**Kick-off: top-entry take-out robot for large moulding presses**

A pallet moulder runs its own presses and pays for its own repairs. It wants a three-axis servo take-out robot that stands on the fixed platen, lifts flat mouldings out over the guards and lays them down outside. We plan 120 a year.

Positions are from the middle of the robot's seat on the platen.

- **Load:** 50 kg including the tool, its centre up to 200 mm from the tool's mounting face. First job: a 10 kg pallet lid, 1,000 x 1,070 x 40 mm, gripped on its flat face.
- **Travel:** at least 2,500 mm along the beam, to 2,400 mm out; 900 mm crosswise, to 1,300 mm in front; 1,800 mm vertically.
- **Speed:** 1.1 m/s along, 1.0 m/s crosswise, 2.2 m/s vertically. A quarter turn of the tool, from level to upright, within 2 s.
- **Repeatability:** 0.5 mm.
- **Clearance:** the lid, raised and hanging with its long side upright, clears the platen's top by 40 mm.
- **Room:** the hall crane passes 3,250 mm above the platen. For mould changes, with the tool off, nothing may stand more than 600 mm in front. Behind, 1,800 mm is free from 1,250 mm above the platen upward, and 300 mm below that.
- **Seat:** ten M24 threads in two rows 330 mm apart, at 0, ±240 and ±440 mm along the beam.
- **Mass:** below 1,000 kg, for the customer's hoist.
- **Supply:** 220 V three-phase, air at 0.6 MPa, EUROMAP 67 to the press.
- **Failure:** if power or air fails, neither the arm, the tool nor the moulding may drop.
- **Upkeep:** three shifts in a warm, dusty hall. Wearing parts must be catalogue items that the customer's fitters can change on site.
- **Cost:** EUR 22,000 for the machine without its control cabinet.

Processes and suppliers are open.

# The design

## What the load does at full reach

I take the moving group as 365 kg with payload and the beam group as 425 kg; both are estimates. At full reach they put 365 x 9.81 x 2.7 m + 425 x 9.81 x 1.2 m = about 15 kN m on the riser. Braking adds 3.9 kN x 1.53 m = 6 kN m. With the arm fully forward, the beam also sees about 3 kN m of twist. Together they put about 12 MPa on the riser's 700 x 200 x 8 mm box. S235 yields at 235, and even poor fillet welds bear a range of 36 for two million loads, so stiffness sets the sections.

## Clearing the crane and the mould

| Choice | Alternative | Why it loses |
|---|---|---|
| Crosswise arm slides whole through the carriage, as a ram | Fixed arm with a carriage on it | It would always stand at least 1,300 mm in front; 600 is allowed |
| Two-stage vertical arm | One long bar | Its top starts at the upper guide, 1,587 mm above the platen, and rises 1,800: 3,387 against 3,250 |
| Beam on a tapered gusset | Bare beam from the riser | 3,580 N on 2.3 m of a 280 x 160 x 6 tube sags it 3 mm |
| Welded plate and tube | Castings | Large patterns would be paid for by only 120 machines a year |
| Air cylinder for the quarter turn | Fourth servo | Only two end positions are needed; the cylinder serves the cost aim |

The gusset reaches about 2,070 mm from the riser's centre, leaving some 0.65 m of loaded overhang. The beam is a closed box because of the twist: 3 kN m turns that last piece about 0.5 mrad, or 0.7 mm at the wrist.

The ram is a 200 mm square box with 5 mm walls. Fully out, it carries about 200 kg on 1.2 m and sags 0.2 mm. It is two folded channels rather than bought tube, because a 1,570 mm cable shelf must be welded inside.

## Three axes from few drive parts

Traverse and vertical share a 10:1 reducer, pinion and rack module. The pinion's pitch radius is 35 mm, so 3,000 rpm gives 1.1 m/s. The ram has a 20-tooth AT10 pulley: 300 rpm x 200 mm = 1.0 m/s.

| Axis | Moving load | Force, rated / peak | Reducer at peak |
|---|---|---|---|
| Traverse, 1.5 kW | 365 kg | 1,300 / 3,900 N | 137 of 200 N m |
| Crosswise, 750 W | 290 kg | 710 / 2,140 N | 68 against 45 N m |
| Vertical, 3 kW | 2,500 N at the rack | 2,590 / 7,770 N | 272 against 200 N m |

Two peaks exceed the reducers' nominal torque. They are for emergency stops only, and the supplier must confirm them, or larger reducers take their place.

The traverse runs on two size 30 rails 200 mm apart. The twist loads a block with 3 kN m / 0.2 m / 2 = 7.5 kN, plus 0.9 kN of weight, against 38.7 kN. That gives (38.7 / 8.4)³ x 50 km = 4,900 km, or about a million cycles of 2 x 2.3 m, before preload and shocks take their share; the press's cycle time must show how many years that is. The ram runs on size 25 rails in four flanged blocks.

## An arm whose lower half moves twice as far

A belt loops round idlers at both ends of the upper stage. One run is clamped to the head and the other to the lower stage, so 1,000 mm at the rack gives 2,000 mm at the wrist, at 2.2 m/s.

The lower stage's inertia therefore counts four times at the rack. Both stages are aluminium extrusions; steel of the same section would weigh 2.9 times as much. About 190 and 210 m a year justify two dies.

Without help the motor would hold 2,500 N with 97% of its rated force. A 50 mm balance cylinder with a 20 mm rod pulls 1,649 mm² x 0.44 MPa = 725 N, which leaves 69%. The motor's 19.6 N m brake holds 19.6 x 10 / 0.035 = 5,600 N, enough without air.

## Turning and gripping the tool

The payload's centre can lie 263 mm from the flip axis: 50 x 9.81 x 0.263 = 129 N m. A 100 mm cylinder at 0.49 MPa pushes 3,848 N on a 53 mm lever at the upright end, which gives 205 N m. Shock absorbers 95 mm from the axis set both ends. Pilot check valves hold the wrist without air. In a hard stop at 30 m/s², though, a full payload held upright pulls 50 x 39.8 x 0.263 = 523 N m, so a sprung latch must lock the tool upright.

An 80 mm cup pulls 170 N. With a friction of 0.5, eight would hold 680 N on an upright face. With only the lid on the tool, the hardest stop brakes the wrist at about 44 m/s², so a 10 kg lid needs 10 x (44 + 9.8) = 540 N, an estimate still to be tested. That margin of 1.26 would be too thin for a lid hung upright, where 2 is usual: the tool has sixteen cups, which hold 1,360 N, 2.5 times the need. The ejectors suck with their coils dead, and check valves keep the vacuum.

## Pieces and how they are made

| Family | Material | Process and what it asks |
|---|---|---|
| Riser, gusset, ram plates | S235 | Laser, weld, stress relieve; stock on the seats for milling |
| Beam and its rail pads | S235 | Sawn; pads milled and tapped after welding, so the rails lie true |
| Hood, guards, tray | DC01 | Laser and brake |
| Carriage, head and drive plates, forks, wrist | 6061-T6 | Milled from plate; holes in the edges take further set-ups |
| Stages | 6063-T6 | Extruded; seats, windows and slots milled, holes drilled |
| Belt clamps | 6061-T6 | Sawn bar, grooved with a stock 30° cutter |
| Idler axles | 42CrMo4 | Turned, hardened, ground |
| Sleeves | C45 | Turned |

Motors, reducers, racks, rails, belts, bearings, wrist pins, cylinders, valves and cups are catalogue parts, so the customer can buy spares directly.

## Lines to a moving arm

Three cable chains carry the lines: from the beam to the carriage, from the carriage to the ram, and from the head to the lower stage. The tightest radius is 80 mm; the 11 mm motor cable lies 6 mm outside it, at 7.8 diameters. Chain cables ask for 7.5 to 10, so the order must call for 7.5. The input/output board rides under the hood, so switch leads stay short. Limit and area switches pass straight through it on plain copper to the drives and the relays of the EUROMAP 67 plug, and so do the arm-up and pin-home switches to the gate lock's relays.

## Putting it together and keeping it running

The beam is bolted to the riser, then rails, rack and carriage follow. The ram slides in from the front. Its belt is joined below the carriage, and the clamp goes up through a window. The arm is built on a bench and bolted to the ram; wrist, tool, lines and covers come last. Jack screws tension both belts. A hatch in the hood's back opens onto the board and valves. Two M20 threads in the beam take hoist rings.

## Check against the brief

| Target | Verdict |
|---|---|
| Travel 2,500 / 900 / 1,800 mm | Met: 2,800 / 1,000 / 2,000 |
| Reach 2,400 out, 1,300 in front | Met: 2,660 and 1,435 |
| Axis speeds | Met by gearing: 1.1, 1.0 and 2.2 m/s |
| Quarter turn in 2 s | To be tested; throttles set for 1.5 s |
| 50 kg payload | Static drive forces suffice; missed in an emergency stop, as the wrist can't hold the tool upright; to be tested once cured |
| Repeatability 0.5 mm | To be tested |
| Hanging lid clears by 40 mm | Met: 50 |
| Crane at 3,250 mm | Met: about 2,940 to the top of the cable chain |
| 600 in front; 1,800 behind, or 300 lower down | Met: about 545; 1,580 and 265 |
| Platen threads | Met: ten 26 mm holes on the pattern |
| Below 1,000 kg | To be weighed; estimates run from 820 to about 925 kg |
| 220 V, air, EUROMAP 67 | Met for power and air: 220 V motors, air regulated to 0.49 MPa. Area switches are wired for EUROMAP 67, whose relays and plug belong to the control cabinet |
| No drop without power or air | Arm: met by brake and, with the arm up, a sprung pin; a broken belt is covered only with the pin in. Tool and moulding: check valves trap the cylinder's air and the vacuum; how long they last is to be tested. Missed for a full payload held upright if power fails on the way down: the brake stops the arm harder than the wrist can hold |
| Catalogue wearing parts | Met for drives, guides, belts, bearings, cylinders and cups. Met in the wrist too, where pins and strikers made to drawing would miss it: the pins are hardened catalogue shafts, ordered ready grooved or tapped, and bought stop screws set in the strikers take the blows. How long all these parts last in three shifts of warm dust isn't shown: beyond the estimate for the traverse guides, it has to be worked out for the other guides, belts, bearings and seals |
| EUR 22,000 | Not costed; shared drives, laser-cut weldments and the air-driven wrist serve it, but only quotes for all bought and made parts and for assembly can show it |

These limits and open points remain:

- If the telescope belt breaks with the arm up and the pin drawn back, nothing arrests the lower stage. The fall stop only takes a short drop near the bottom; the belt's margin and the cell's fence don't protect a fitter below, so a spring-locked gate lock, delivered with the control cabinet, keeps the gate shut until the arm-up switch and the pin's home switch, in series, release it. While the gate is open it trips the safety relay, which cuts the lock valve's supply, so the spring keeps the pin in. If the arm is stuck lower down, the gate opens by key only, and the arm is propped before anyone works under it. The lower stage still needs an arrester that works without the belt, unless a risk assessment, still to be made, finds the locked gate enough.
- A hard stop with the full payload, at about 30 m/s², can put 90 kg x (30 + 9.8) m/s² = 3.6 kN on eight belt teeth in a clamp. This needs a pull test with the belt's preload added; if the teeth give, the clamp must be longer or the belt wider.
- The lubricator feeds one ram block; the racks and other blocks are greased by hand.
- With the ram drawn back, the tool can reach the riser and gusset. The controller's zones must prevent it.
- A moulding much heavier than the lid needs a tool with more cups.

Before release, the wrist's latch has to be worked out: its seat, a pin that takes 523 N m (5.5 kN at 95 mm from the axis), and the air and switch that free it. The model that follows doesn't have it.

design.py (build123d, millimetres) builds the pieces and their assembly, and ends with product, the parts list, where each made piece names the folder of its shop programs. Its other words: bodies: what moves as one, the first standing still; joins: how the copies of a body hold; joints: a tree, each at 0 in the pose drawn; loops: pins that close a linkage; couples: gears, screws, belts and cables; cables: drawn only; order: each copy with the way it comes from, and how far; show: about six seconds of the product at work; stands: false if it is held, hung or bolted down; mounted: what a wall, door or bench holds; yearly: how many are made in a year; spec: the ratings, loads, sizes and flows of such a product; drives: what moves each axis; tools: tool points with their payload; tolerances: datums, sizes and fits that matter, by piece. Part 1 of 6:

FILE: design.py
"""Three-axis servo take-out robot for large injection moulding machines, ram type, with telescopic arm and flip wrist."""

import math
from functools import cache
from typing import NamedTuple

from build123d import *


X, Y, Z = Vector(1, 0, 0), Vector(0, 1, 0), Vector(0, 0, 1)
UP = (Align.CENTER, Align.CENTER, Align.MIN)


class Thread(NamedTuple):
    pitch: float
    tap_drill: float
    clearance: float
    counterbore: float
    head: float
    key: float


METRIC = {
    3: Thread(0.5, 2.5, 3.4, 6.5, 5.5, 2.5), 4: Thread(0.7, 3.3, 4.5, 8, 7, 3), 5: Thread(0.8, 4.2, 5.5, 9.5, 8.5, 4),
    6: Thread(1, 5, 6.6, 11, 10, 5), 8: Thread(1.25, 6.8, 9, 15, 13, 6), 10: Thread(1.5, 8.5, 11, 18, 16, 8),
    16: Thread(2, 14, 17.5, 26, 24, 14), 20: Thread(2.5, 17.5, 22, 33, 30, 17),
}
BUTTON_HEADS = {4: (7.6, 2.2, 2.5), 5: (9.5, 2.75, 3), 6: (10.5, 3.3, 4), 8: (14, 4.4, 5), 10: (17.5, 5.5, 6)}  # ISO 7380: across, high, key
THIN_NUTS = {8: (13, 4), 12: (18, 6), 14: (21, 7), 16: (24, 8), 20: (30, 10), 32: (41, 10)}  # ISO 4035: flats, height
HEX_HEADS = {8: (13, 5.3)}  # ISO 4017: flats, height
WASHER = (6.4, 12, 1.6)  # ISO 7089, M6
G14, G38 = (13.16, 1.337), (16.66, 1.337)  # ISO 228: across, pitch


class Screws(NamedTuple):
    """A pattern of screws: thread, length, clamped length, the way the shanks point, and where the heads bear."""

    d: int
    length: float
    grip: float
    way: Vector
    seats: list
    kind: str = "ISO4762"


class Guide(NamedTuple):
    """A profile rail and its block, to ISO 12090."""

    size: int
    width: float
    height: float
    waist: float
    pitch: float
    screw: int
    sink: float
    total: float
    gap: float
    block_width: float
    body_width: float
    flange: float
    block_length: float
    steel_length: float
    along: float
    across: float
    thread: int
    deep: float


class Motor(NamedTuple):
    frame: float
    length: float
    flange: float
    pilot: float
    circle: float
    screw: int
    shaft: float
    shaft_length: float


class Reducer(NamedTuple):
    d: float
    length: float
    adapter: float
    pilot: float
    circle: float
    screw: int
    shaft: float
    shaft_length: float
    shoulder: float
    key: tuple  # DIN 6885: width, height, depth in the shaft, length
    motor: Motor


class Clamp(NamedTuple):
    """A belt clamp: the belt's width, its own, the distance between its two rows of screws, and their thread."""

    belt: float
    width: float
    across: float
    screw: int


class Chain(NamedTuple):
    """A cable chain; reach and rise lead from its first pin to its last, whose bracket leans by tilt."""

    width: float
    height: float
    pitch: float
    radius: float
    links: int
    reach: float
    rise: float
    tilt: float = 0

    @property
    def seat(self):
        return self.height / 2 + CHAIN_LIFT

    @property
    def screw_ys(self):
        return both(min(self.width - 40, 48))

    @property
    def bend(self):
        return 2 * math.degrees(math.asin(self.pitch / 2 / self.radius))


def polar(radius, degrees):
    return radius * math.cos(math.radians(degrees)), radius * math.sin(math.radians(degrees))


def row(count, pitch, middle=0.0):
    return [middle + pitch * (k - (count - 1) / 2) for k in range(count)]


def square(circle):
    """The four holes of a square flange, on their circle."""
    return [polar(circle / 2, angle) for angle in (45, 135, 225, 315)]


def facing(at, way, x_dir=None):
    return Plane(origin=at, z_dir=way, x_dir=x_dir).location


def both(size):
    return -size / 2, size / 2


TRAVERSE_RANGE = (-2540, 260)
CROSSWISE_RANGE = (-335, 665)
VERTICAL_RANGE = (-150, 850)  # of the upper stage; the wrist goes twice as far
FLIP_RANGE = (-90, 0)
# Past a limit switch a drive brakes its axis from full speed with a full payload: the arm stands before its buffer, the traverse and the ram within their buffers' stroke.
LIMIT_AT, OVERRUN = 5, 75  # from the end of a range to its limit switch, and to its buffer
VERTICAL_LIMIT_AT, VERTICAL_OVERRUN, VERTICAL_CRUSH = 2, (65, 45), 5  # the same at the bottom and the top, and the stroke left for the buffer

# ---------------------------------------------------------------- bought units
GUIDE_30 = Guide(30, 28, 26, 20.5, 80, 8, 12, 45, 6, 60, 60, 10, 97.4, 70, 40, 40, 8, 10)
GUIDE_25 = Guide(25, 23, 22, 16.6, 60, 6, 9, 40, 5.5, 48, 48, 10, 84, 58, 35, 35, 6, 8)
GUIDE_25_FLANGED = Guide(25, 23, 22, 16.6, 60, 6, 9, 36, 5.5, 70, 47, 14, 84, 58, 45, 57, 8, 14)
GUIDE_20 = Guide(20, 20, 17.5, 14.6, 60, 5, 8.5, 30, 4.6, 44, 44, 8, 77.5, 50.5, 36, 32, 5, 6)
RAIL_END, BLOCK_PLAY = 20, 0.15  # from a rail's end to its first hole; round the rail
TRAVERSE_MOTOR = Motor(130, 165, 14, 110, 145, 8, 22, 55)
VERTICAL_MOTOR = Motor(130, 210, 14, 110, 145, 8, 22, 55)
CROSSWISE_MOTOR = Motor(80, 135, 9, 70, 90, 5, 19, 35)
LARGE_REDUCER = Reducer(115, 160, 55, 80, 100, 10, 25, 57, 12, (8, 7, 4, 40), VERTICAL_MOTOR)
SMALL_REDUCER = Reducer(82, 120, 38, 60, 70, 6, 22, 58, 22, (6, 6, 3.5, 32), CROSSWISE_MOTOR)
RATIO, PILOT_H, PLUG_D, PLUG_H, ENCODER_L, PLAY, SLIP = 10, 4, 24, 28, 30, 0.06, 0.04
PRESS, LEAD_IN = 0.02, 0.5  # a hole under the ring or pin that is pressed in; at the mouth of every fit
SET_SCREW, HUB_WALL, HUB_SLIT = (6, 8), 20, 1.5
MODULE, PINION_TEETH, PRESSURE_ANGLE, BACKLASH = 2.5, 28, 20, 0.12
PINION_R, TOOTH_PITCH = MODULE * PINION_TEETH / 2, MODULE * math.pi
PINION_HUB_D, PINION_HUB, PINION_FACE = 50, (LARGE_REDUCER.shoulder, 35), (35, 62)  # from the reducer's face
RACK_SIDE, RACK_HOLE_AT, RACK_HOLE_PITCH, RACK_SINK = 25, 9, 125, 7
RACK_LINE, RACK_SET = RACK_SIDE - MODULE, 1  # from the rack's back to its pitch line; room behind it to set the backlash
RACK_DOWEL = (8, 40)  # reamed in once the backlash is set
BELT_PITCH, BELT_TOOTH_H, BELT_ROOT, BELT_TIP = 10, 2.5, 7.3, 5  # AT10, ISO 17396
PULLEY_TEETH, PULLEY_FLANGE_D, PULLEY_FLANGE_T, PULLEY_SPARE = 20, 70, 2, 6
PULLEY_R = PULLEY_TEETH * BELT_PITCH / (2 * math.pi)
BELT_LAND_R, BELT_BACK_R = 30.95, 33
CROSSWISE_BELT_W, TELESCOPE_BELT_W = 50, 32
IDLER_BEARING, PIVOT_BEARING = (15, 35, 11, 21.4), (30, 55, 13, 38.2)  # 6202, 6006: bore, outside, width, over the inner ring
TAIL_BEARING = (40, 62, 12, 47)  # 6908
SHIM, PIVOT_SHIM = (15.1, 21, 1), (30.1, 42, 0.5)  # DIN 988
CLIP_GROOVE, CLIP_D, CLIP_T = 12, 23, 1.3  # DIN 6799
LARGE_BUFFER, SMALL_BUFFER = (40, 25, 10, 18), (20, 15, 6, 10)  # across, high, thread, stud
SWITCH_D, SWITCH_L, SWITCH_GAP = 12, 80, 3  # M12 x 1 inductive switch
SENSOR_BOX, SENSOR_PORTS, SENSOR_PLUG, SENSOR_GLAND, SENSOR_HOLES = (96, 28, 18), row(4, 18), (10, 20), (14, 12), both(84)  # four M8 sockets on one trunk cable
CHAIN_WALL, CHAIN_PLATE, CHAIN_BAR, CHAIN_LIFT, CHAIN_END_L, CHAIN_END_T = 7, 3.4, 4, 2, 60, 4
RELIEF_X, BUSH = (13, 24), (26, 22, 16, 30, 2)  # an end bracket's cable clamp, from its pin; a cable bush: hole, bore, length, flange, its thickness
CHAIN_SWING = 47  # degrees each way until two links meet; the lugs that set their bend radius are left off

# ---------------------------------------------------------------- riser; datum: the middle of its seat on the platen
FLANGE_STOCK = 3  # on a flange's seat, milled away after welding
PLATEN_Z = 1275  # above the underside of the moulding; with the arm up, the hanging moulding clears it by 50
RISER_H, RISER_L, RISER_W, RISER_WALL = 555, 700, 200, 8
FLANGE_L, FLANGE_W, FLANGE_T = 800, 300, 25 - FLANGE_STOCK
FOOT_L, FOOT_W, FOOT_HOLE = 1000, 400, 26  # for M24 into the platen
FOOT_HOLES = [(x, y, 0) for x in (-440, -240, 0, 240, 440) for y in both(330)]
FLANGE_WINDOW = (600, 140, 40)
RIB_XS, RIB_OUT, END_RIB_YS, END_RIB_OUT = (-346, -130, 130, 346), 46, both(140), 130
RIB_H = RISER_H - 2 * FLANGE_T
RISER = Pos(0, 0, PLATEN_Z)

# ---------------------------------------------------------------- gusset; datum: the middle of its flange's underside
GUSSET_H, GUSSET_W, GUSSET_WALL, GUSSET_ROOT, GUSSET_KNEE, GUSSET_SLOPE, GUSSET_TIP_H, SLOPE_W = 585, 210, 8, -380, 392, 18, 10, 240
SLOPE_START = (GUSSET_KNEE + polar(GUSSET_WALL, 90 + GUSSET_SLOPE)[0], FLANGE_T + polar(GUSSET_WALL, 90 + GUSSET_SLOPE)[1])
SLOPE_L = (GUSSET_H - SLOPE_START[1]) / math.sin(math.radians(GUSSET_SLOPE))
WEB_XS, SHORT_WEB_X, WEB_WINDOW = (GUSSET_ROOT, 370), 1150, (120, 70)  # an inner web's window: its width, and the web left above and below
SHORT_WEB_Z = SLOPE_START[1] + (SHORT_WEB_X + GUSSET_WALL - SLOPE_START[0]) * math.tan(math.radians(GUSSET_SLOPE))
GUSSET_SCREWS = Screws(20, 45, FLANGE_T, -Z, [(x, y, FLANGE_T) for x in row(6, 148) for y in both(256)])
GUSSET_DOWELS, DOWEL = [(-296, 128, 0), (296, -128, 0)], (10, 30)
BACK = GUSSET_W / 2
POWER_CONNECTOR, SIGNAL_CONNECTOR, CONNECTOR_FOOT, CONNECTOR_X, CONNECTOR_ZS = (120, 66, 70), (120, 45, 57), 5, 1220, (395, 470, 535)
POWER_GLANDS = [(-8, -15), (-8, 15), (18, 0)]  # one M20 for each motor, from the middle of the housing's end
GLAND_OUT, GLAND_Y, EARTH_AT, LUG_T, LUG_L = 20, 32, (CONNECTOR_X - 190, CONNECTOR_ZS[0]), 1.2, 24
EARTH_WASHER = (6.4, 11, 0.7)  # DIN 6798 A, pressed flat; its teeth, which bite through the paint, are left off
EARTH_SCREW = Screws(6, 10, EARTH_WASHER[2] + LUG_T, -Y, [(EARTH_AT[0], BACK + EARTH_WASHER[2] + LUG_T, EARTH_AT[1])])
CONNECTOR_SCREWS = Screws(5, 12, CONNECTOR_FOOT, -Y, [(CONNECTOR_X + x, BACK + CONNECTOR_FOOT, z + dz) for z, size in zip(CONNECTOR_ZS, (POWER_CONNECTOR, SIGNAL_CONNECTOR, SIGNAL_CONNECTOR))
                                                      for x in both(size[0] + 12) for dz in both(size[1])])
AIR_UNIT_W, AIR_UNIT_OUT, AIR_UNIT_FOOT, FILTER_X, REGULATOR_X, AIR_Z = 60, 45, 4, 800, -150, 400
FILTER_OUTLETS = both(26)
AIR_UNIT_SCREWS = Screws(5, 12, AIR_UNIT_FOOT, -Y, [(x + dx, BACK + AIR_UNIT_FOOT, AIR_Z + 45) for x in (FILTER_X, REGULATOR_X) for dx in both(76)])
HOSE_CLIP_XS, HOSE_CLIP_Z, HOSE_CLIP_YS = (-250, 150, 550, 950), 555, (12, 28)
HOSE_CLIP_SCREWS = Screws(5, 12, 4, -Y, [(x, BACK + 4, HOSE_CLIP_Z - 20) for x in HOSE_CLIP_XS])
GUSSET = RISER * Pos(0, 0, RISER_H)

# ---------------------------------------------------------------- beam; datum: its top, above the riser's middle
BEAM_L, BEAM_W, BEAM_H, BEAM_WALL, BEAM_R = 3500, 280, 160, 6, 9
BEAM_X = (GUSSET_ROOT, GUSSET_ROOT + BEAM_L)
BEAM_MIDDLE, CAP_T, DIAPHRAGM_T = sum(BEAM_X) / 2, 3, 12
CAP_HOLES = [(y, z) for y in both(224) for z in both(90)]
CAP_TAB = (75, 30)  # the free end's cap rises over the front rail
SADDLE, TANK_D, TANK_H, TANK_OUT, TANK_DROP = (250, 130, 4), 190, 440, 155, 70
CAP_SCREWS = Screws(8, 16, CAP_T, -X, [(BEAM_X[1], y, z - BEAM_H / 2) for y, z in CAP_HOLES], "ISO7380")
TANK_SCREWS = Screws(8, 20, CAP_T + SADDLE[2], X, [(BEAM_X[0] - SADDLE[2], y, z - BEAM_H / 2) for y, z in CAP_HOLES])
TRAVERSE_RAIL_L, TRAVERSE_RAIL_YS = 3480, both(200)
PAD_L, PAD_PITCH, PAD_W, PAD_T, SHOULDER_W, SHOULDER_H = 1720, 22 * GUIDE_30.pitch, 40, 12, 6, 3
PAD_SCREWS = Screws(8, 25, GUIDE_30.height - GUIDE_30.sink, -Z, [(x, 0, PAD_T + GUIDE_30.height - GUIDE_30.sink) for x in row(22, GUIDE_30.pitch)])
TRAVERSE_RACK_TEETH, TRAVERSE_RACK_MESH, RACK_PAD_L, RACK_PAD_H = 382, 336, 1000, 24  # teeth in all; teeth before the pinion
STOP_BLOCK, STOP_HOLE_AT, STOP_Y = (20, 40, 54), 32, -45
FLAG, AREA_CAM_L = (80, 15, 15), 400  # both area switches share a track, and neither reaches the other's cam with a buffer crushed
# Two M20 hoist rings carry the robot, with the carriage between them, the ram drawn back, and both strapped against rolling.
LIFTING_PAD, LIFTING_THREAD, LIFTING_XS = (120, 36, 14), 20, (350, 1650)
TRAY_X, TRAY_W, TRAY_H, TRAY_T, TRAY_Y = (1700, BEAM_X[1]), 100, 35, 2, 212
TRAY_BRACKET, TRAY_BRACKET_XS = (40, 160, 6), (1755, 2260, 3030)
BEAM = GUSSET * Pos(0, 0, GUSSET_H + BEAM_H)

# ---------------------------------------------------------------- traverse carriage; datum: the underside of its plate, over the beam's middle line
CARRIAGE_X, CARRIAGE_Z = 2510, PAD_T + GUIDE_30.total
HOOD_L, HOOD_Y, HOOD_Z, HOOD_R, HOOD_T = 580, (-150, 390), (5, 535), 150, 1.5
HOOD_GROOVE, HOOD_GROOVE_Z = (-90, -25, -5), 500
PLATE_L, PLATE_Y, PLATE_T = HOOD_L - 2 * HOOD_T, (-160, 400), 30
HOOD_FRONT_GAP, HOOD_BACK_GAP, HOOD_SIDE_GAP = (-215, 58, 347), (-215, 58, 482), (TRAY_Y - 55, TRAY_Y + 55, 205)  # from, to, top
HOOD_SCREWS = [Screws(5, 12, HOOD_T, X * -side, [(side * HOOD_L / 2, y, PLATE_T / 2) for y in (first, 120, 330)], "ISO7380") for side, first in ((-1, -35), (1, -60))]
HATCH_X, HATCH_Z, HATCH_RIM, HATCH_FRAME_T = (95, 255), (70, 400), 20, 4  # in the hood's back, behind the board and the valves
HATCH_SCREWS = Screws(4, 8, 2 * HOOD_T, -Y, [(x + side * HATCH_RIM / 2, HOOD_Y[1] + HOOD_T, z) for x, side in zip(HATCH_X, (-1, 1)) for z in row(3, 150, sum(HATCH_Z) / 2)], "ISO7380")
TRAVERSE_BLOCKS = [(x, y) for x in both(380) for y in TRAVERSE_RAIL_YS]
TRAVERSE_BLOCK_SCREWS = Screws(8, 30, 21, -Z, [(x + dx, y + dy, 21) for x, y in TRAVERSE_BLOCKS for dx in both(GUIDE_30.along) for dy in both(GUIDE_30.across)])
TRAVERSE_DRIVE_X = 130
TRAVERSE_REDUCER_SCREWS = Screws(10, 45, PLATE_T, Z, [(TRAVERSE_DRIVE_X + x, y, 0) for x, y in square(LARGE_REDUCER.circle)], "ISO7380")
STRIKER, STRIKER_SPAN, STRIKER_HOLES = (46, 40, 39), 450, both(24)  # the span lies between their outer faces
STRIKER_XS = both(STRIKER_SPAN - STRIKER[0])
STRIKER_SCREWS = Screws(10, 40, 19, -Z, [(x + dx, STOP_Y, 19) for x in STRIKER_XS for dx in STRIKER_HOLES])
TRAVERSE_SWITCHES = [(x, y) for y in (14, -14) for x in both(524)]  # the two limits, mould area, outside area
RAM_X, RAM_SIDE, RAM_RAIL_XS, RAM_PAD_T = -55, 200, both(130), 10
RAM_Z = PLATE_T + GUIDE_25_FLANGED.total + RAM_PAD_T + RAM_SIDE / 2
RAM_BLOCKS = [(RAM_X + x, y) for x in RAM_RAIL_XS for y in (-100, 345)]
RAM_BLOCK_SCREWS = Screws(8, 30, 19, Z, [(x + dx, y + dy, PLATE_T - 19) for x, y in RAM_BLOCKS for dx in both(GUIDE_25_FLANGED.across) for dy in both(GUIDE_25_FLANGED.along)])
POST, POST_AT, POST_SWITCH_ZS = (35, 70, 190), (-192.5, 220), (135, 170)
POST_SCREWS = Screws(10, 35, 16, Z, [(POST_AT[0], POST_AT[1] + y, PLATE_T - 16) for y in both(44)])
PANEL_X, PANEL_Y, PANEL_T, PANEL_FOOT, PANEL_TAB = 60, (110, 375), 5, 47, (-115, 195)  # the tab reaches to this x and y
PANEL_FACE = PANEL_X + PANEL_T
PANEL_SCREWS = Screws(6, 16, PANEL_T, -Z, [(PANEL_X + 34, y, PLATE_T + PANEL_T) for y in (125, 180, 365)])
BOARD, BOARD_HOLES, BOARD_AT, STANDOFF = (160, 100, 1.6), [(u, v) for u in row(3, 75) for v in both(90)], (275, 300), (5.5, 10, 6)
INPUT_PLUGS, HEAD_PLUG, INTERLOCK_PLUG = [(u, 36) for u in row(6, 13, -26)], (24, 36), (49, 22)  # on the board
BUS_PLUG, OUTPUT_PLUGS, WRIST_PLUG = (-48, -40), [(u, -40) for u in (-28, -12, 12)], (46, -40)
VALVE, VALVE_HOLES, VALVE_COIL, FLIP_VALVE_AT, LOCK_VALVE_AT = (67, 35, 22), [(u, -13) for u in both(22)], (14, 29, 8), (295, 130), (165, 130)
VALVE_SCREWS = Screws(4, 25, VALVE[2] - 2, -X, [(PANEL_FACE + VALVE[2] - 2, y + u, z + v) for y, z in (FLIP_VALVE_AT, LOCK_VALVE_AT) for u, v in VALVE_HOLES])
MANIFOLD, MANIFOLD_AT, MANIFOLD_PORTS, PORT_OUT = (25, 120, 25), (170, FLIP_VALVE_AT[0]), (-35, 15, 33), 8  # on its top: the inlet and two outlets
MANIFOLD_SCREWS = Screws(4, 25, 18, -Z, [(MANIFOLD_AT[0], MANIFOLD_AT[1] + y, PLATE_T + 18) for y in both(104)])
LUBRICATOR_D, LUBRICATOR_L, LUBRICATOR_AT = 74, 115, (-90, 112)
LUBRICATOR_BRACKET = (4, 70, 148)  # it stands on the carriage plate's edge, in a notch of the hood
LUBRICATOR_X = -PLATE_L / 2 - LUBRICATOR_BRACKET[0]
LUBRICATOR_SCREWS = Screws(6, 16, LUBRICATOR_BRACKET[0], X, [(LUBRICATOR_X, LUBRICATOR_AT[0] + y, PLATE_T / 2) for y in both(44)], "ISO7380")
CHAIN_BRACKET_T, CHAIN_BRACKET_W, CHAIN_BRACKET_X = 5, 90, (205, 260)
CHAIN_BRACKET_SCREWS = Screws(6, 16, CHAIN_BRACKET_T, -Z, [(CHAIN_BRACKET_X[0] + 20, TRAY_Y + y, PLATE_T + CHAIN_BRACKET_T) for y in both(56)])
CARRIAGE = BEAM * Pos(CARRIAGE_X, 0, CARRIAGE_Z)
TRAVERSE_DRIVE = CARRIAGE * facing((TRAVERSE_DRIVE_X, 0, PLATE_T), -Z, Y)

# ---------------------------------------------------------------- idler forks and belt clamps
FORK_T, FORK_CHEEK, FORK_BASE, FORK_AXLE, FORK_H, FORK_R, JACK_GAP, JACK_XS = 30, 8, 14, 52, 70, 4.5, 16, both(22)
CLAMP_L, CLAMP_T, CLAMP_GAP, CLAMP_SINK = 160, 11, BELT_BACK_R - BELT_LAND_R, 4.5  # where a belt's ends meet, there are eight teeth for each
CLAMP_ROWS = [x for middle in both(CLAMP_L / 2) for x in row(3, 30, middle)]
CLAMP_DEEP, CLAMP_FLANK = BELT_TOOTH_H + 0.1, 30  # the belt's flanks lean 25 degrees, the stock cutter's 30
CLAMP_CHANNEL_PLAY = 0.5  # the belt's back lies in a channel of the base, so that the clamp is screwed down on metal and holds by its teeth
CROSSWISE_CLAMP, HEAD_CLAMP, LOWER_CLAMP = Clamp(CROSSWISE_BELT_W, 76, 62, 6), Clamp(TELESCOPE_BELT_W, 58, 44, 6), Clamp(TELESCOPE_BELT_W, 48, 38, 4)

# ---------------------------------------------------------------- ram; datum: the middle of its tube's front end
RAM_STOCK = 2  # on both end plates, milled square to the rail seats after welding
HEAD_Y, HEAD_T, RAM_FLANGE_T = -960, 25, 15 - RAM_STOCK
RAM_Y = HEAD_Y + HEAD_T + RAM_FLANGE_T
RAM_L, RAM_WALL, RAM_END_T = 1720, 5, 15 - RAM_STOCK
RAM_FLANGE_W, RAM_FLANGE_Z, RAM_FLANGE_WINDOW = 280, (-110, 137), 100
RAM_SLOT, RAM_SLOT_AT, RAM_PORT_D, RAM_PORT_AT = (75, 24), (105, 5), 44, (50, 52)
RAM_CABLE_W, RAM_CABLE_YS = 100, ((80, 170), (750, 850))  # openings in its top
RAM_NOTCH, TAIL_NOTCH, TAIL_CABLE_AT, TAIL_VENT_D = (92, 115), (60, -48), (-80, 52), 16
RAM_SHELF_Y, RAM_SHELF_Z = 150, (0, 2)  # it keeps the cables off the belt
RAM_RAIL_L, RAM_PAD_W = 1720, 35
RAM_RAIL_Y = RAM_L + RAM_END_T - 1 - RAM_RAIL_L / 2
RAM_PAD_SCREWS = Screws(6, 20, GUIDE_25.height - GUIDE_25.sink, -Z, [(x, 0, RAM_PAD_T + GUIDE_25.height - GUIDE_25.sink) for x in row(29, GUIDE_25.pitch)])
CROSSWISE_AXLE_Z, CROSSWISE_SPAN, CROSSWISE_CLAMP_AT = -92, 1720, 1080
RAM_IDLER_Y = JACK_GAP + FORK_AXLE
TAIL_Y, CROSSWISE_CLAMP_Y = RAM_IDLER_Y + CROSSWISE_SPAN, RAM_Y + RAM_IDLER_Y + CROSSWISE_CLAMP_AT
# The belt's ends are joined below the carriage plate, behind the beam; the clamp then goes up through a window on its carrier.
CROSSWISE_BASE_T, CARRIER, CARRIER_WINDOW = RAM_Z + CROSSWISE_AXLE_Z - BELT_BACK_R, (130, CLAMP_L + 8, 15), (CROSSWISE_CLAMP.width + 6, CLAMP_L + 6, 9)
CROSSWISE_CLAMP_SCREWS = Screws(CROSSWISE_CLAMP.screw, 80, CARRIER[2] + CROSSWISE_BASE_T + CLAMP_GAP, Z, [(RAM_X + x, CROSSWISE_CLAMP_Y + y, -CARRIER[2]) for x in both(CROSSWISE_CLAMP.across) for y in CLAMP_ROWS])
CARRIER_SCREWS = Screws(8, 35, CARRIER[2], Z, [(RAM_X + x, CROSSWISE_CLAMP_Y + y, -CARRIER[2]) for x in both(106) for y in both(110)])
TAIL_PLATE_X, TAIL_FACE, TAIL_PLATE_R, TAIL_BORE, TAIL_FOOT, TAIL_TOP = (-64, -34), -50, 50, 40, 35, 90
BEARING_PLATE_X, BEARING_SHOULDER_D = (34, 54), 54  # it carries the pulley's outer end, and finds its place on the bearing before its screws are tightened
TAIL_PLATE_SCREWS, BEARING_PLATE_SCREWS = [Screws(8, 50, TAIL_FOOT, -Y, [(x, RAM_L + RAM_END_T + TAIL_FOOT, z) for z in (-15, 30, 75)]) for x in (TAIL_FACE, sum(BEARING_PLATE_X) / 2)]
TAIL_REDUCER_SCREWS = Screws(6, 25, TAIL_PLATE_X[1] - TAIL_FACE, -X, [(TAIL_PLATE_X[1], TAIL_Y + y, CROSSWISE_AXLE_Z + z) for y, z in square(SMALL_REDUCER.circle)], "ISO7380")
COVER_T, GUARD_W, GUARD_R, GUARD_FOOT = 1.5, 65, 47, 25
GUARD_SCREWS = Screws(5, 12, COVER_T, -Y, [(x, RAM_L + RAM_END_T + COVER_T, CROSSWISE_AXLE_Z + GUARD_R + GUARD_FOOT - 10) for x in both(40)], "ISO7380")
JACK_SPACER = (9, 14, HEAD_T + 1)  # it brings a jack screw's head through the head plate, where a spanner reaches it from the side
RAM_JACK_SCREWS = Screws(8, 65, JACK_SPACER[2] + RAM_FLANGE_T + JACK_GAP, Y, [(x, -RAM_FLANGE_T - JACK_SPACER[2], CROSSWISE_AXLE_Z) for x in JACK_XS], "ISO4017")
RAM_LUG_Z = -60
HEAD_BOLTS = [(x, 120) for x in (-105, -35, 35, 105)] + [(x, z) for x in both(240) for z in (-85, -25)]
HEAD_DOWELS = [(x, -55) for x in both(240)]
HEAD_SCREWS = Screws(16, 35, RAM_FLANGE_T, -Y, [(x, 0, z) for x, z in HEAD_BOLTS])
RAM = CARRIAGE * Pos(RAM_X, RAM_Y, RAM_Z)
TAIL_DRIVE = RAM * facing((TAIL_FACE, TAIL_Y, CROSSWISE_AXLE_Z), X, Y)

# ---------------------------------------------------------------- head; datum: the head plate's front, behind the lower stage's middle
RAM_ON_HEAD = Vector(55, HEAD_T + RAM_FLANGE_T, 68)
HEAD_X, HEAD_Z = (-135, 195), (-215, 205)
UPPER_RAIL_XS = both(156)
HEAD_BLOCKS = [(x, z) for x in UPPER_RAIL_XS for z in (-165, 80)]
HEAD_BLOCK_SCREWS = Screws(6, 25, 18, -Y, [(x + dx, 18, z + dz) for x, z in HEAD_BLOCKS for dx in both(GUIDE_25.across) for dz in both(GUIDE_25.along)])
DRIVE_PLATE_T, DRIVE_PLATE_W = 25, 200
DRIVE_PLATE_MIDDLE = HEAD_X[0] + DRIVE_PLATE_T / 2
DRIVE_PLATE_SCREWS = Screws(10, 35, 14, -Y, [(DRIVE_PLATE_MIDDLE, 14, z) for z in (-195, -110, -20, 70, 175)])
DRIVE_PLATE_DOWELS = [(DRIVE_PLATE_MIDDLE, z) for z in (-65, 25)]
FLANGE_BACK, FLANGE_FRONT, REBATE = -GUIDE_25.total, -75, (-72, -55)
VERTICAL_DRIVE_Y, VERTICAL_DRIVE_Z = REBATE[1] - RACK_LINE - PINION_R, -122
VERTICAL_REDUCER_SCREWS = Screws(10, 40, DRIVE_PLATE_T, -X, [(HEAD_X[0] + DRIVE_PLATE_T, VERTICAL_DRIVE_Y + y, VERTICAL_DRIVE_Z + z) for y, z in square(LARGE_REDUCER.circle)], "ISO7380")
COVER_X, COVER_EAR = (-140, -32), (-70, -100)  # the ears reach to this x and y
COVER_SCREWS = [Screws(5, 12, COVER_T, Z * -side, [(DRIVE_PLATE_MIDDLE, y, z + side * COVER_T) for y in (-175, -120)], "ISO7380") for side, z in zip((-1, 1), HEAD_Z)]
BALANCE_AT, BALANCE_D, BALANCE_BORE, BALANCE_ROD, BALANCE_NOSE = (195, -90), 60, 50, 20, (32, 30)
BALANCE_STROKE = VERTICAL_RANGE[1] - VERTICAL_RANGE[0] + sum(VERTICAL_OVERRUN) + 2 * VERTICAL_CRUSH
BRACKET_T, BRACKET_R, BRACKET_X = 15, 39, (130, HEAD_X[1])
BRACKET_HOLES = [(x, HEAD_T / 2) for x in (143, 182)]
BRACKET_SCREWS = [Screws(10, 35, BRACKET_T, Z * -side, [(x, y, z + side * BRACKET_T) for x, y in BRACKET_HOLES]) for side, z in zip((-1, 1), HEAD_Z)]
STOP_BAR_X, STOP_BAR_SIDE = -41, 20
STOP_BAR_SCREWS = Screws(8, 25, 11, Y, [(STOP_BAR_X, -11, z) for z in (-195, -60, 20, 100)])
LOCK_AT, LOCK_BODY, LOCK_PIN, LOCK_REACH, LOCK_STROKE, LOCK_HOLES = (-140, 30), (46, 90), 16, 35, 50, 32.5
LOCK_REED_ZS = (-72, -22)  # one reports the pin drawn back, the other the pin home
LOCK_SCREWS = Screws(5, 100, LOCK_BODY[1], X, [(HEAD_X[0] - LOCK_BODY[1], LOCK_AT[0] + y, LOCK_AT[1] + z) for y in both(LOCK_HOLES) for z in both(LOCK_HOLES)])
HEAD_BOX_AT = (-32, 122)
HEAD_BOX_SCREWS = Screws(4, 25, SENSOR_BOX[2], X, [(HEAD_X[0] - SENSOR_BOX[2], HEAD_BOX_AT[0], HEAD_BOX_AT[1] + z) for z in SENSOR_HOLES])
CHAIN_POST_T, CHAIN_POST_W, CHAIN_POST_Z = 5, (56, 80), (135, 195, 270)
CHAIN_POST_SCREWS = Screws(6, 16, CHAIN_POST_T, Y, [(0, -CHAIN_POST_T, z) for z in (148, 180)])
HEAD = RAM * Pos(-RAM_ON_HEAD)
VERTICAL_DRIVE = HEAD * facing((HEAD_X[0], VERTICAL_DRIVE_Y, VERTICAL_DRIVE_Z), X, Y)

# ---------------------------------------------------------------- upper stage; datum: the lower end of its extrusion, x and y as the head's
UPPER_Z, UPPER_L, END_PLATE_T = -1215, 1560, 15
UPPER_BOX_X, UPPER_BOX_Y, UPPER_WALL, UPPER_BOSS, UPPER_R = (72, 152), (-205, -87), 6, 20, 8
FLANGE_X, FLANGE_VOID = (-97, 105), (76, -64, -48)
UPPER_RAIL_L, DATUM_H, DATUM_W = 1540, 1.5, 6  # a milled edge that one rail of each pair, and the blocks of one side, are set against
UPPER_RAIL_Z = UPPER_L - UPPER_RAIL_L / 2
TELESCOPE_AXLE_Y, TELESCOPE_SPAN = (FLANGE_BACK + FLANGE_FRONT) / 2, UPPER_L - 2 * FORK_AXLE - JACK_GAP
HEAD_CLAMP_AT, LOWER_CLAMP_AT, FORK_NOTCH, CLAMP_WINDOW = 1040, 340, (72, 107), (52, CLAMP_L + 4)  # along the belt from the lower idler
HEAD_CLAMP_Z, HEAD_BASE_T = UPPER_Z + FORK_AXLE + HEAD_CLAMP_AT, -TELESCOPE_AXLE_Y - BELT_BACK_R
HEAD_CLAMP_SCREWS = Screws(HEAD_CLAMP.screw, 55, 18 + HEAD_BASE_T + CLAMP_GAP, -Y, [(x, 18, HEAD_CLAMP_Z + z) for x in both(HEAD_CLAMP.across) for z in CLAMP_ROWS])
END_HOLES = [(-50, TELESCOPE_AXLE_Y), (50, TELESCOPE_AXLE_Y), (82, -195), (142, -195)]
END_SCREWS = [Screws(8, 30, END_PLATE_T, Z * -side, [(x, y, z + side * END_PLATE_T) for x, y in END_HOLES]) for side, z in ((-1, 0), (1, UPPER_L))]
FOOT_FORK_SCREWS = Screws(8, 25, END_PLATE_T, Z, [(x, TELESCOPE_AXLE_Y, -END_PLATE_T) for x in JACK_XS])
TOP_JACK_SCREWS = Screws(8, 40, END_PLATE_T + JACK_GAP, -Z, [(x, TELESCOPE_AXLE_Y, UPPER_L + END_PLATE_T) for x in JACK_XS])
BUFFER_AT, BUFFER_EAR, ROD_EAR_R = (STOP_BAR_X, -20), (-56, -26, -8), 22
STOP_BAR_Z = (UPPER_Z + SMALL_BUFFER[1] + VERTICAL_RANGE[1] + VERTICAL_OVERRUN[1], UPPER_Z + UPPER_L - SMALL_BUFFER[1] + VERTICAL_RANGE[0] - VERTICAL_OVERRUN[0])
FALL_BUFFERS, FOOT_TONGUE = [(x, -93) for x in both(24)], (52, -103)  # under the lower stage's fall stop
UPPER_RAIL_SCREWS = Screws(6, 25, GUIDE_25.height - GUIDE_25.sink, -Y, [(x, FLANGE_BACK + GUIDE_25.height - GUIDE_25.sink, z) for x in UPPER_RAIL_XS for z in row(26, GUIDE_25.pitch, UPPER_RAIL_Z)])
VERTICAL_RACK_TEETH, VERTICAL_RACK_MESH = 159, 118  # teeth in all; teeth below the pinion
VERTICAL_RACK_Z = VERTICAL_DRIVE_Z - UPPER_Z + (VERTICAL_RACK_TEETH / 2 - VERTICAL_RACK_MESH) * TOOTH_PITCH
VERTICAL_RACK_SCREWS = Screws(6, 30, RACK_SIDE - RACK_SINK, X, [(REBATE[0] - RACK_SIDE + RACK_SINK, REBATE[1] - RACK_HOLE_AT, z) for z in row(10, RACK_HOLE_PITCH, VERTICAL_RACK_Z)])
VERTICAL_RACK_DOWEL = Vector(REBATE[0], REBATE[1] - RACK_HOLE_AT, VERTICAL_RACK_Z)  # one, in the middle: the steel rack and the aluminium stage grow unlike
# y, z and the x of the tip: arm up, which sees the catch plate; then the bottom and the top limit, which lose the rack's ends
HEAD_SWITCHES = [(-140, 80, -68)] + [(-66, UPPER_Z + VERTICAL_RACK_Z + end + side * (VERTICAL_LIMIT_AT - VERTICAL_RACK_TEETH * TOOTH_PITCH / 2), REBATE[0] - RACK_SIDE - SWITCH_GAP) for end, side in zip(VERTICAL_RANGE, (-1, 1))]
LOWER_RAIL_XS = both(94)
LOWER_BLOCKS = [(x, z) for x in LOWER_RAIL_XS for z in (135, 520)]
LOWER_BLOCK_SCREWS = Screws(5, 16, FLANGE_VOID[1] - FLANGE_FRONT, -Y, [(x + dx, FLANGE_VOID[1], z + dz) for x, z in LOWER_BLOCKS for dx in both(GUIDE_20.across) for dz in both(GUIDE_20.along)])
FLOATING_JOINT = (30, 40, 16, 24)  # across, high, thread, stud
UPPER = HEAD * Pos(0, 0, UPPER_Z)

# ---------------------------------------------------------------- lower stage; datum: the middle of its lower end
LOWER_W, LOWER_D, LOWER_L, LOWER_R, LOWER_Z = 120, 70, 1740, 3, -960
LOWER_WALL, LOWER_BACK, LOWER_BOSSES = 5, 12, (24, 18)
LOWER_PORT_AT, LOWER_SLOT, LOWER_SLOT_AT, LOWER_SLOT_DEEP = (-1, 36), (16, 75, 7), (-19, 1303), LOWER_WALL + 4  # the ejectors' tubes leave by the port in its side
LOWER_Y = FLANGE_FRONT - GUIDE_20.total - LOWER_D / 2
LOWER_END_HOLES = [(x, y) for y in (-24, 22) for x in both(98)]
LOWER_RAIL_L, LOWER_RAIL_Z = 1680, 900
LOWER_RAIL_SCREWS = Screws(5, 20, GUIDE_20.height - GUIDE_20.sink, -Y, [(x, LOWER_D / 2 + GUIDE_20.height - GUIDE_20.sink, z) for x in LOWER_RAIL_XS for z in row(28, GUIDE_20.pitch, LOWER_RAIL_Z)])
LOWER_CLAMP_Z, LOWER_BASE_T = FORK_AXLE + LOWER_CLAMP_AT - LOWER_Z, TELESCOPE_AXLE_Y - BELT_BACK_R - LOWER_Y - LOWER_D / 2
LOWER_CLAMP_GRIP = LOWER_BASE_T + CLAMP_GAP + CLAMP_T - CLAMP_SINK
LOWER_CLAMP_SCREWS = Screws(LOWER_CLAMP.screw, 35, LOWER_CLAMP_GRIP, -Y, [(x, LOWER_D / 2 + LOWER_CLAMP_GRIP, LOWER_CLAMP_Z + z) for x in both(LOWER_CLAMP.across) for z in CLAMP_ROWS])
CLAMP_DOWEL, CLAMP_DOWELS = (4, 35), [(side * 55, side * 20) for side in (-1, 1)]  # through clamp and base into the stage: along the belt, and across it
# With the belt slack or out, the fall stop rests on the upper stage's foot while the rails are still in all four blocks. It is no arrester for a fall from the top.
FALL_STOP, FALL_AT = (48, 11, 75), VERTICAL_RANGE[0] - VERTICAL_OVERRUN[0] - 3
FALL_STOP_Z = SMALL_BUFFER[1] - FALL_AT - LOWER_Z + FALL_STOP[2] / 2
FALL_STOP_SCREWS = Screws(6, 16, 4.5, -Y, [(x, LOWER_D / 2 + 4.5, FALL_STOP_Z + z) for x in both(28) for z in both(54)])
FALL_STOP_DOWELS, SHORT_DOWEL = [(0, LOWER_D / 2, FALL_STOP_Z + z) for z in both(30)], (8, 20)
CATCH, CATCH_SLOT, CATCH_DEEP = (4, 44, 130), (20, (-10, 30), 7), LOWER_WALL + 6  # the pin enters wherever the arm-up switch reports the arm
CATCH_Z = LOCK_AT[1] - UPPER_Z - LOWER_Z - 2 * VERTICAL_RANGE[1]
CATCH_SCREWS = Screws(5, 10, CATCH[0], X, [(-LOWER_W / 2 - CATCH[0], 0, CATCH_Z + z) for z in (-50, -25, 47)], "ISO7380")
ANGLE_T, ANGLE_H = 5, 65
ANGLE_SCREWS = Screws(10, 20, ANGLE_T, -Z, [(x, y, LOWER_L + ANGLE_T) for x, y in LOWER_END_HOLES[2:]])
LOWER = UPPER * Pos(0, LOWER_Y, LOWER_Z)

# ---------------------------------------------------------------- wrist and tool; datum: the middle of the flip axis
WRIST_H, WRIST_BLOCK_T, WRIST_Y, WRIST_CABLE_D = 370, 30, (-38, 82), 32
CHEEK_T, CHEEK_HEEL, CHEEK_SHOULDER_D, CHEEK_CABLE_AT = 16, 5, 48, (-4, 318)
CHEEK_X = LOWER_W / 2 + CHEEK_T
WRIST_BLOCK_SCREWS = Screws(10, 40, 19, Z, [(x, y, WRIST_H - 19) for x, y in LOWER_END_HOLES])
CHEEK_SCREWS = [Screws(8, 20, 7, X * -side, [(side * (LOWER_W / 2 + 7), y, WRIST_H - WRIST_BLOCK_T / 2) for y in (8, 40, 57)]) for side in (-1, 1)]
CHEEK_DOWELS = [(y, WRIST_H - WRIST_BLOCK_T / 2) for y in (-9, 73)]
WRIST_BOX_SCREWS = Screws(4, 25, SENSOR_BOX[2], -Y, [(x, WRIST_Y[1] + SENSOR_BOX[2], WRIST_H - WRIST_BLOCK_T / 2) for x in SENSOR_HOLES])
WRIST_COVER_Z, WRIST_COVER_RETURN = (36, WRIST_H), 20
WRIST_COVER_SCREWS = [Screws(4, 10, COVER_T, X * -side, [(side * (CHEEK_X + COVER_T), WRIST_Y[0] + 12, z) for z in (110, 220, 330)], "ISO7380") for side in (-1, 1)]
CRANK_R, CRANK_ANGLE, CRANK_T, CRANK_IN, CRANK_HUB_R, CRANK_EYE_R, CRANK_FOOT = 75, 45, 20, 11, 26, 17, 64
CRANK_PIN, CYLINDER_PIN, PIN_D, PIN_END = polar(CRANK_R, CRANK_ANGLE), (56, 320), 16, 5
PIVOT_D, PIVOT_HEAD, SLEEVE_D = PIVOT_BEARING[0], (38, 4), 22
FLIP_CYLINDER, FLIP_EYE, FLIP_BORE, FLIP_ROD, FLIP_STROKE = (115, 32, 190), (32, 24), 100, 25, 110  # side, rear and front face from its eye
FLIP_LENGTH = math.dist(CRANK_PIN, CYLINDER_PIN)
FLIP_PORTS, FLIP_ROOM, REED, REED_X, REED_ZS = (45, 177), (48, 176), (5, 5, 25), 30, (58, 163)
ROD_END = (38, 15, 21, 28.5, 64, 22)  # ISO 12240-4, M16: eye, its width, ball's width, ball, shank's length, shank
FLIP_PLATE, FLIP_PLATE_Z = (220, 160, 15), -48
FLIP_FACE = FLIP_PLATE_Z - FLIP_PLATE[2]
CRANK_SCREWS = Screws(8, 25, 6, Z, [(x, y, FLIP_PLATE_Z - 6) for x in both(2 * CRANK_IN + CRANK_T) for y in both(46)])
# One absorber on each cheek, the left for level and the right for upright; each meets a hardened stop screw, set in a striker on the flip plate.
ABSORBER_D, ABSORBER_L, ABSORBER_CAP, ABSORBER_R, ABSORBER_OUT = 20, 125, 25, 95, 22  # M20 x 1.5; its axis from the flip axis, and from the cheek
HOLDER, HOLDER_HOLES, HOLDER_AT, CHEEK_EAR = (38, 64, 30), both(43), 25, (127, 50)
HOLDER_SCREWS = [Screws(8, 40, 25, X, [(-CHEEK_X - 25, ABSORBER_R + y, HOLDER_AT) for y in HOLDER_HOLES]), Screws(8, 40, 25, -X, [(CHEEK_X + 25, HOLDER_AT, ABSORBER_R + z) for z in HOLDER_HOLES])]
FLIP_STRIKER, FLIP_STRIKER_HOLES = (24, (38, ABSORBER_R + 13), 20), (50, 70)  # wide, from and to the flip axis, high
FLIP_STOP, FLIP_STOP_OUT = (16, 20), 1  # the stop screw in each striker, and how far it stands out
FLIP_STRIKER_SCREWS = Screws(8, 25, 11, -Z, [(side * (CHEEK_X + ABSORBER_OUT), -side * y, FLIP_PLATE_Z + 11) for side in (-1, 1) for y in FLIP_STRIKER_HOLES])
EJECTOR, EJECTOR_AT, EJECTOR_HOLES = (20, 50, 140), (10, 225), both(110)
EJECTOR_SCREWS = Screws(4, 55, 2 * EJECTOR[0], -X, [(CHEEK_X + 2 * EJECTOR[0], EJECTOR_AT[0], EJECTOR_AT[1] + z) for z in EJECTOR_HOLES])
TOOL_PLATE, TOOL_DOWELS, TOOL_DOWEL = (300, 260, 8), [(x, 0) for x in both(150)], (8, 20)
TOOL_SCREWS = Screws(10, 20, TOOL_PLATE[2], Z, [(x, y, FLIP_FACE - TOOL_PLATE[2]) for x in both(140) for y in both(110)])
BAR, BAR_SLOT, BAR_LIP, BAR_DEEP, BAR_CHAMBER, BAR_CORE = 30, 6.2, 3, 9.2, 14, 5  # profile 30 x 30, slot 6
LONG_BAR_L, LONG_BAR_YS, CUP_BAR_L, CUP_BAR_XS = 900, both(220), 800, both(820)
BARS_Z = FLIP_FACE - TOOL_PLATE[2] - BAR  # where the two layers of bars meet
LONG_BAR_SCREWS = Screws(6, 16, TOOL_PLATE[2], -Z, [(x, y, FLIP_FACE) for x in row(3, 125) for y in LONG_BAR_YS])
CUP_BAR_SCREWS = Screws(6, 40, BAR + WASHER[2], Z, [(x, y, BARS_Z - BAR - WASHER[2]) for x in CUP_BAR_XS for y in LONG_BAR_YS])
STEM_OUT, CUP_YS, STEM_BRACKET = 32, row(8, 100), (62, 30, 8)
STEM_D, STEM_ABOVE, STEM_GUIDE, CUP_D, CUP_H, CUP_HEX, CUP_Z = 14, 30, (-14, 20), 80, 28, (17, 6), -187  # M14 x 1.5
STEM_BELOW, ELBOW = BARS_Z - CUP_Z - CUP_H, (11, 13, 18)  # the elbow: across, its tube's height and reach
SLOT_NUT = (17, 10.6, 5)
STEM_BRACKET_SCREWS = Screws(6, 16, STEM_BRACKET[2], -Z, [(x, y, BARS_Z + STEM_BRACKET[2]) for x in CUP_BAR_XS for y in CUP_YS])
DISTRIBUTOR, DISTRIBUTOR_ATS, DISTRIBUTOR_HOLES = (22, 140, 20), [(-128, 0), (128, 0)], both(128)
DISTRIBUTOR_SCREWS = Screws(4, 25, DISTRIBUTOR[2] - 2, -Z, [(x, y + dy, FLIP_FACE + DISTRIBUTOR[2] - 2) for x, y in DISTRIBUTOR_ATS for dy in DISTRIBUTOR_HOLES])
MOULDING, MOULDING_Y = (1000, 1070, 40, 8, 14, 25), 35  # width, length, height, floor, rim, corner radius
WRIST = LOWER * Pos(0, 0, -WRIST_H)
FLIP_CYLINDER_AT = WRIST * facing((0, *CYLINDER_PIN), Vector(0, *CRANK_PIN) - Vector(0, *CYLINDER_PIN), X)

# ---------------------------------------------------------------- cable chains; each from the pin of its anchor, along x, bending toward y
CHAIN_RUN_X, RAM_CHAIN_YS = (TRAY_BRACKET_XS[0] + CHAIN_END_L / 2, 2877), (40, 190)
ARM_CHAIN_Z = UPPER_Z + LOWER_Z + LOWER_L + ANGLE_H
TRAVERSE_CHAIN = Chain(80, 50, 56, 130, 38, CHAIN_RUN_X[1] - CHAIN_RUN_X[0], 340, 14)

RAM_CHAIN = Chain(110, 35, 38, 80, 25, RAM_CHAIN_YS[1] - RAM_CHAIN_YS[0], 160)
ARM_CHAIN = Chain(76, 35, 38, 90, 37, CHAIN_POST_Z[2] - ARM_CHAIN_Z, 35 + 2 * CHAIN_LIFT - LOWER_Y)
TRAVERSE_CHAIN_AT = BEAM * facing((CHAIN_RUN_X[0], TRAY_Y, TRAY_T - BEAM_H + TRAVERSE_CHAIN.seat), -Y, X)
RAM_CHAIN_AT = CARRIAGE * facing((RAM_X, RAM_CHAIN_YS[0], RAM_Z + RAM_SIDE / 2 + RAM_CHAIN.seat), X, Y)
ARM_CHAIN_AT = HEAD * facing((0, LOWER_Y - ARM_CHAIN.seat, ARM_CHAIN_Z), -X, Z)
PANEL_TOP = RAM_Z + RAM_SIDE / 2 + RAM_CHAIN.rise
# each cable's or tube's diameter, and its lane in each chain: across it, and toward the inside of its loop
LINES = {
    "traverse power": (11, {TRAVERSE_CHAIN: (26, -9)}),
    "traverse encoder": (7, {TRAVERSE_CHAIN: (26, 9)}),
    "crosswise power": (9, {TRAVERSE_CHAIN: (14.5, -9), RAM_CHAIN: (-39, -6)}),
    "crosswise encoder": (7, {TRAVERSE_CHAIN: (16, 9), RAM_CHAIN: (-27, -6)}),
    "vertical power": (11, {TRAVERSE_CHAIN: (3, -9), RAM_CHAIN: (-13, -6)}),
    "vertical encoder": (7, {TRAVERSE_CHAIN: (6, 9), RAM_CHAIN: (0, -6)}),
    "brake": (6, {TRAVERSE_CHAIN: (-3, 9), RAM_CHAIN: (-30, 7)}),
    "control": (8, {TRAVERSE_CHAIN: (-26.5, -9)}),
    "interlock": (8, {TRAVERSE_CHAIN: (-13, 9)}),
    "main air": (10, {TRAVERSE_CHAIN: (-25, 9)}),
    "balance air": (16, {TRAVERSE_CHAIN: (-12.5, -8), RAM_CHAIN: (37.5, -4)}),
    "lock air": (6, {RAM_CHAIN: (-42, 7)}),
    "head trunk": (7, {RAM_CHAIN: (-18, 7)}),
    "wrist trunk": (7, {RAM_CHAIN: (-4, 7), ARM_CHAIN: (22, 0)}),
    **{f"ejector air {k}": (8, {RAM_CHAIN: (11 + 11 * k, -6), ARM_CHAIN: (-22 * k, 0)}) for k in (0, 1)},
    **{f"flip air {k}": (8, {RAM_CHAIN: (9 + 12 * k, 7), ARM_CHAIN: (11 - 22 * k, 0)}) for k in (0, 1)},
}


def chain_pins(chain, bends):
    """Place and direction of each link, and at last of the far pin."""
    pins = [(0, 0, 0)]
    for bend in bends:
        x, y, angle = pins.pop()
        dx, dy = polar(chain.pitch, angle + bend)
        pins += [(x, y, angle + bend), (x + dx, y + dy, angle + bend)]
    return pins


def chain_bends(chain, travel=0):
    """The angle at each link's pin when the far end has moved along x: the arc rolls along the chain."""

    def bends(start, count):
        return [chain.bend * max(min(k + 1, start + count) - max(k, start), 0) for k in range(chain.links)]

    def miss(start, count):
        x, y, _ = chain_pins(chain, bends(start, count))[-1]
        return Vector(x - chain.reach - travel, y - chain.rise)

    count = 180 / chain.bend
    start = (chain.links - count + (chain.reach + travel) / chain.pitch + 1) / 2
    for _ in range(12):
        here = miss(start, count)
        by_start, by_count = (miss(start + 0.001, count) - here) * 1000, (miss(start, count + 0.001) - here) * 1000
        start, count = start - here.cross(by_count).Z / by_start.cross(by_count).Z, count - by_start.cross(here).Z / by_start.cross(by_count).Z
    return bends(start, count)


def chain_ends(frame, chain, anchor_floor):
    """Where the two end brackets sit: x points away from the chain, and z away from the bracket's floor."""
    way = Vector(polar(1, 180 - chain.tilt))
    return [frame * facing((0, 0, 0), -anchor_floor, -X), frame * facing((chain.reach, chain.rise, 0), way.cross(Z), way)]


def chain_screws(chain, end, frame):
    """The two screws of an end bracket, in the given frame."""
    plane = Plane(frame.inverse() * end)
    return Screws(5, 10, CHAIN_END_T, -plane.z_dir, [plane.from_local_coords((CHAIN_END_L / 2, y, CHAIN_END_T - chain.seat)) for y in chain.screw_ys])


TRAVERSE_ENDS, RAM_ENDS, ARM_ENDS = chain_ends(TRAVERSE_CHAIN_AT, TRAVERSE_CHAIN, -Y), chain_ends(RAM_CHAIN_AT, RAM_CHAIN, -Y), chain_ends(ARM_CHAIN_AT, ARM_CHAIN, Y)


# ================================================================ features
def block(x, y, z, mode=Mode.ADD):
    with Locations((x[0], y[0], z[0])):
        Box(x[1] - x[0], y[1] - y[0], z[1] - z[0], align=(Align.MIN,) * 3, mode=mode)


def rounds(d, starts, way, length, mode=Mode.ADD):
    with Locations(*[facing(at, way) for at in starts]):
        Cylinder(d / 2, length, align=UP, mode=mode)


def holes(d, starts, way, depth):
    rounds(d, starts, way, depth, Mode.SUBTRACT)


def fitted_holes(d, starts, way, depth, either_way=False):
    """Holes with a lead-in at the start, or at both ends."""
    holes(d, starts, way, depth)
    with Locations(*[facing(at, way) for at in starts], *[facing(Vector(at) + way * depth, -way) for at in starts if either_way]):
        Cone(d / 2 + LEAD_IN, d / 2, LEAD_IN, align=UP, mode=Mode.SUBTRACT)


def clearance_holes(screws, sink=0):
    holes(METRIC[screws.d].clearance, screws.seats, screws.way, screws.grip)
    if sink:
        holes(METRIC[screws.d].counterbore, screws.seats, -screws.way, sink)


def tapped_holes(screws, through=0):
    """Threads behind the clamped length: right through a wall of that thickness, or blind with their tap drill."""
    thread, mouths = METRIC[screws.d], [Vector(at) + screws.way * screws.grip for at in screws.seats]
    depth = through or math.ceil(screws.length - screws.grip + 2 * thread.pitch)
    holes(screws.d, mouths, screws.way, depth)
    if not through:
        holes(thread.tap_drill, mouths, screws.way, math.ceil(depth + 2 * thread.pitch))


def outline(*corners):
    """A sketch through corners (u, v), or (u, v, radius) where they are rounded."""
    with BuildSketch() as sketch:
        Polygon(*[corner[:2] for corner in corners], align=None)
        for corner in corners:
            if len(corner) > 2:
                fillet(sketch.vertices().sort_by_distance((*corner[:2], 0))[0], corner[2])
    return sketch.sketch if sketch.sketch.faces()[0].normal_at().Z > 0 else Sketch([-sketch.sketch.faces()[0]])


def folded(thickness, *corners):
    """The section of bent sheet whose face runs through corners, with the metal on the left; the inside radius is the thickness, or a corner's third number."""
    points = [Vector(corner[:2]) for corner in corners]
    ways = [(b - a).normalized() for a, b in zip(points, points[1:])]
    face, back = [], []
    for k, (corner, point) in enumerate(zip(corners, points)):
        before, after = ways[max(k - 1, 0)], ways[min(k, len(ways) - 1)]
        behind = point + Z.cross(before + after) * (thickness / (1 + before.dot(after)))
        inside, turn = (corner[2] if len(corner) > 2 else thickness), before.cross(after).Z
        radii = [(), ()] if abs(turn) < 1e-6 else [(inside + thickness,), (inside,)][:: 1 if turn > 0 else -1]
        face.append((point.X, point.Y, *radii[0]))
        back.append((behind.X, behind.Y, *radii[1]))
    return outline(*face, *back[::-1])


def extrude_x(sketch, x, mode=Mode.ADD):
    """Extrudes a sketch in y and z from one x to another."""
    extrude(Plane.YZ.offset(x[0]) * sketch, amount=x[1] - x[0], dir=X, mode=mode)


def extrude_y(sketch, y, mode=Mode.ADD):
    """Extrudes a sketch in x and z from one y to another."""
    extrude(Plane.XZ.offset(-y[0]) * sketch, amount=y[1] - y[0], dir=Y, mode=mode)


def extrude_z(sketch, z, mode=Mode.ADD):
    extrude(Plane.XY.offset(z[0]) * sketch, amount=z[1] - z[0], dir=Z, mode=mode)


def rectangle(u, v, radius=0):
    corner = (radius,) if radius else ()
    return outline((u[0], v[0], *corner), (u[1], v[0], *corner), (u[1], v[1], *corner), (u[0], v[1], *corner))


def about(middle, size):
    return middle - size / 2, middle + size / 2


def turned(*corners):
    """Revolves an outline of (radius, z) about z."""
    revolve(Plane.XZ * outline(*corners), Axis.Z)


def hexagon(flats):
    return outline(*[polar(flats / math.sqrt(3), 60 * k) for k in range(6)])


def tangent(point, centre, radius, side):
    """Where a line from a point touches a circle."""
    away = math.degrees(math.atan2(point[1] - centre[1], point[0] - centre[0]))
    u, v = polar(radius, away + side * math.degrees(math.acos(radius / math.dist(point, centre))))
    return centre[0] + u, centre[1] + v


def lug(first, second, centre, radius):
    """A sketch that runs from two points round a circle, which lies to the left of the line between them."""
    with BuildSketch() as sketch:
        Polygon(first, second, tangent(second, centre, radius, 1), tangent(first, centre, radius, -1), align=None)
        with Locations(centre):
            Circle(radius)
    return sketch.sketch


# ================================================================ riser
@cache
def make_riser_foot():
    with BuildPart() as foot:
        with BuildSketch():
            RectangleRounded(FOOT_L, FOOT_W, 20)
            RectangleRounded(*FLANGE_WINDOW, mode=Mode.SUBTRACT)
        extrude(amount=FLANGE_T)
        holes(FOOT_HOLE, FOOT_HOLES, Z, FLANGE_T)
    return foot.part


def flange_sketch():
    with BuildSketch() as sketch:
        RectangleRounded(FLANGE_L, FLANGE_W, 10)
        RectangleRounded(*FLANGE_WINDOW, mode=Mode.SUBTRACT)
    return sketch.sketch
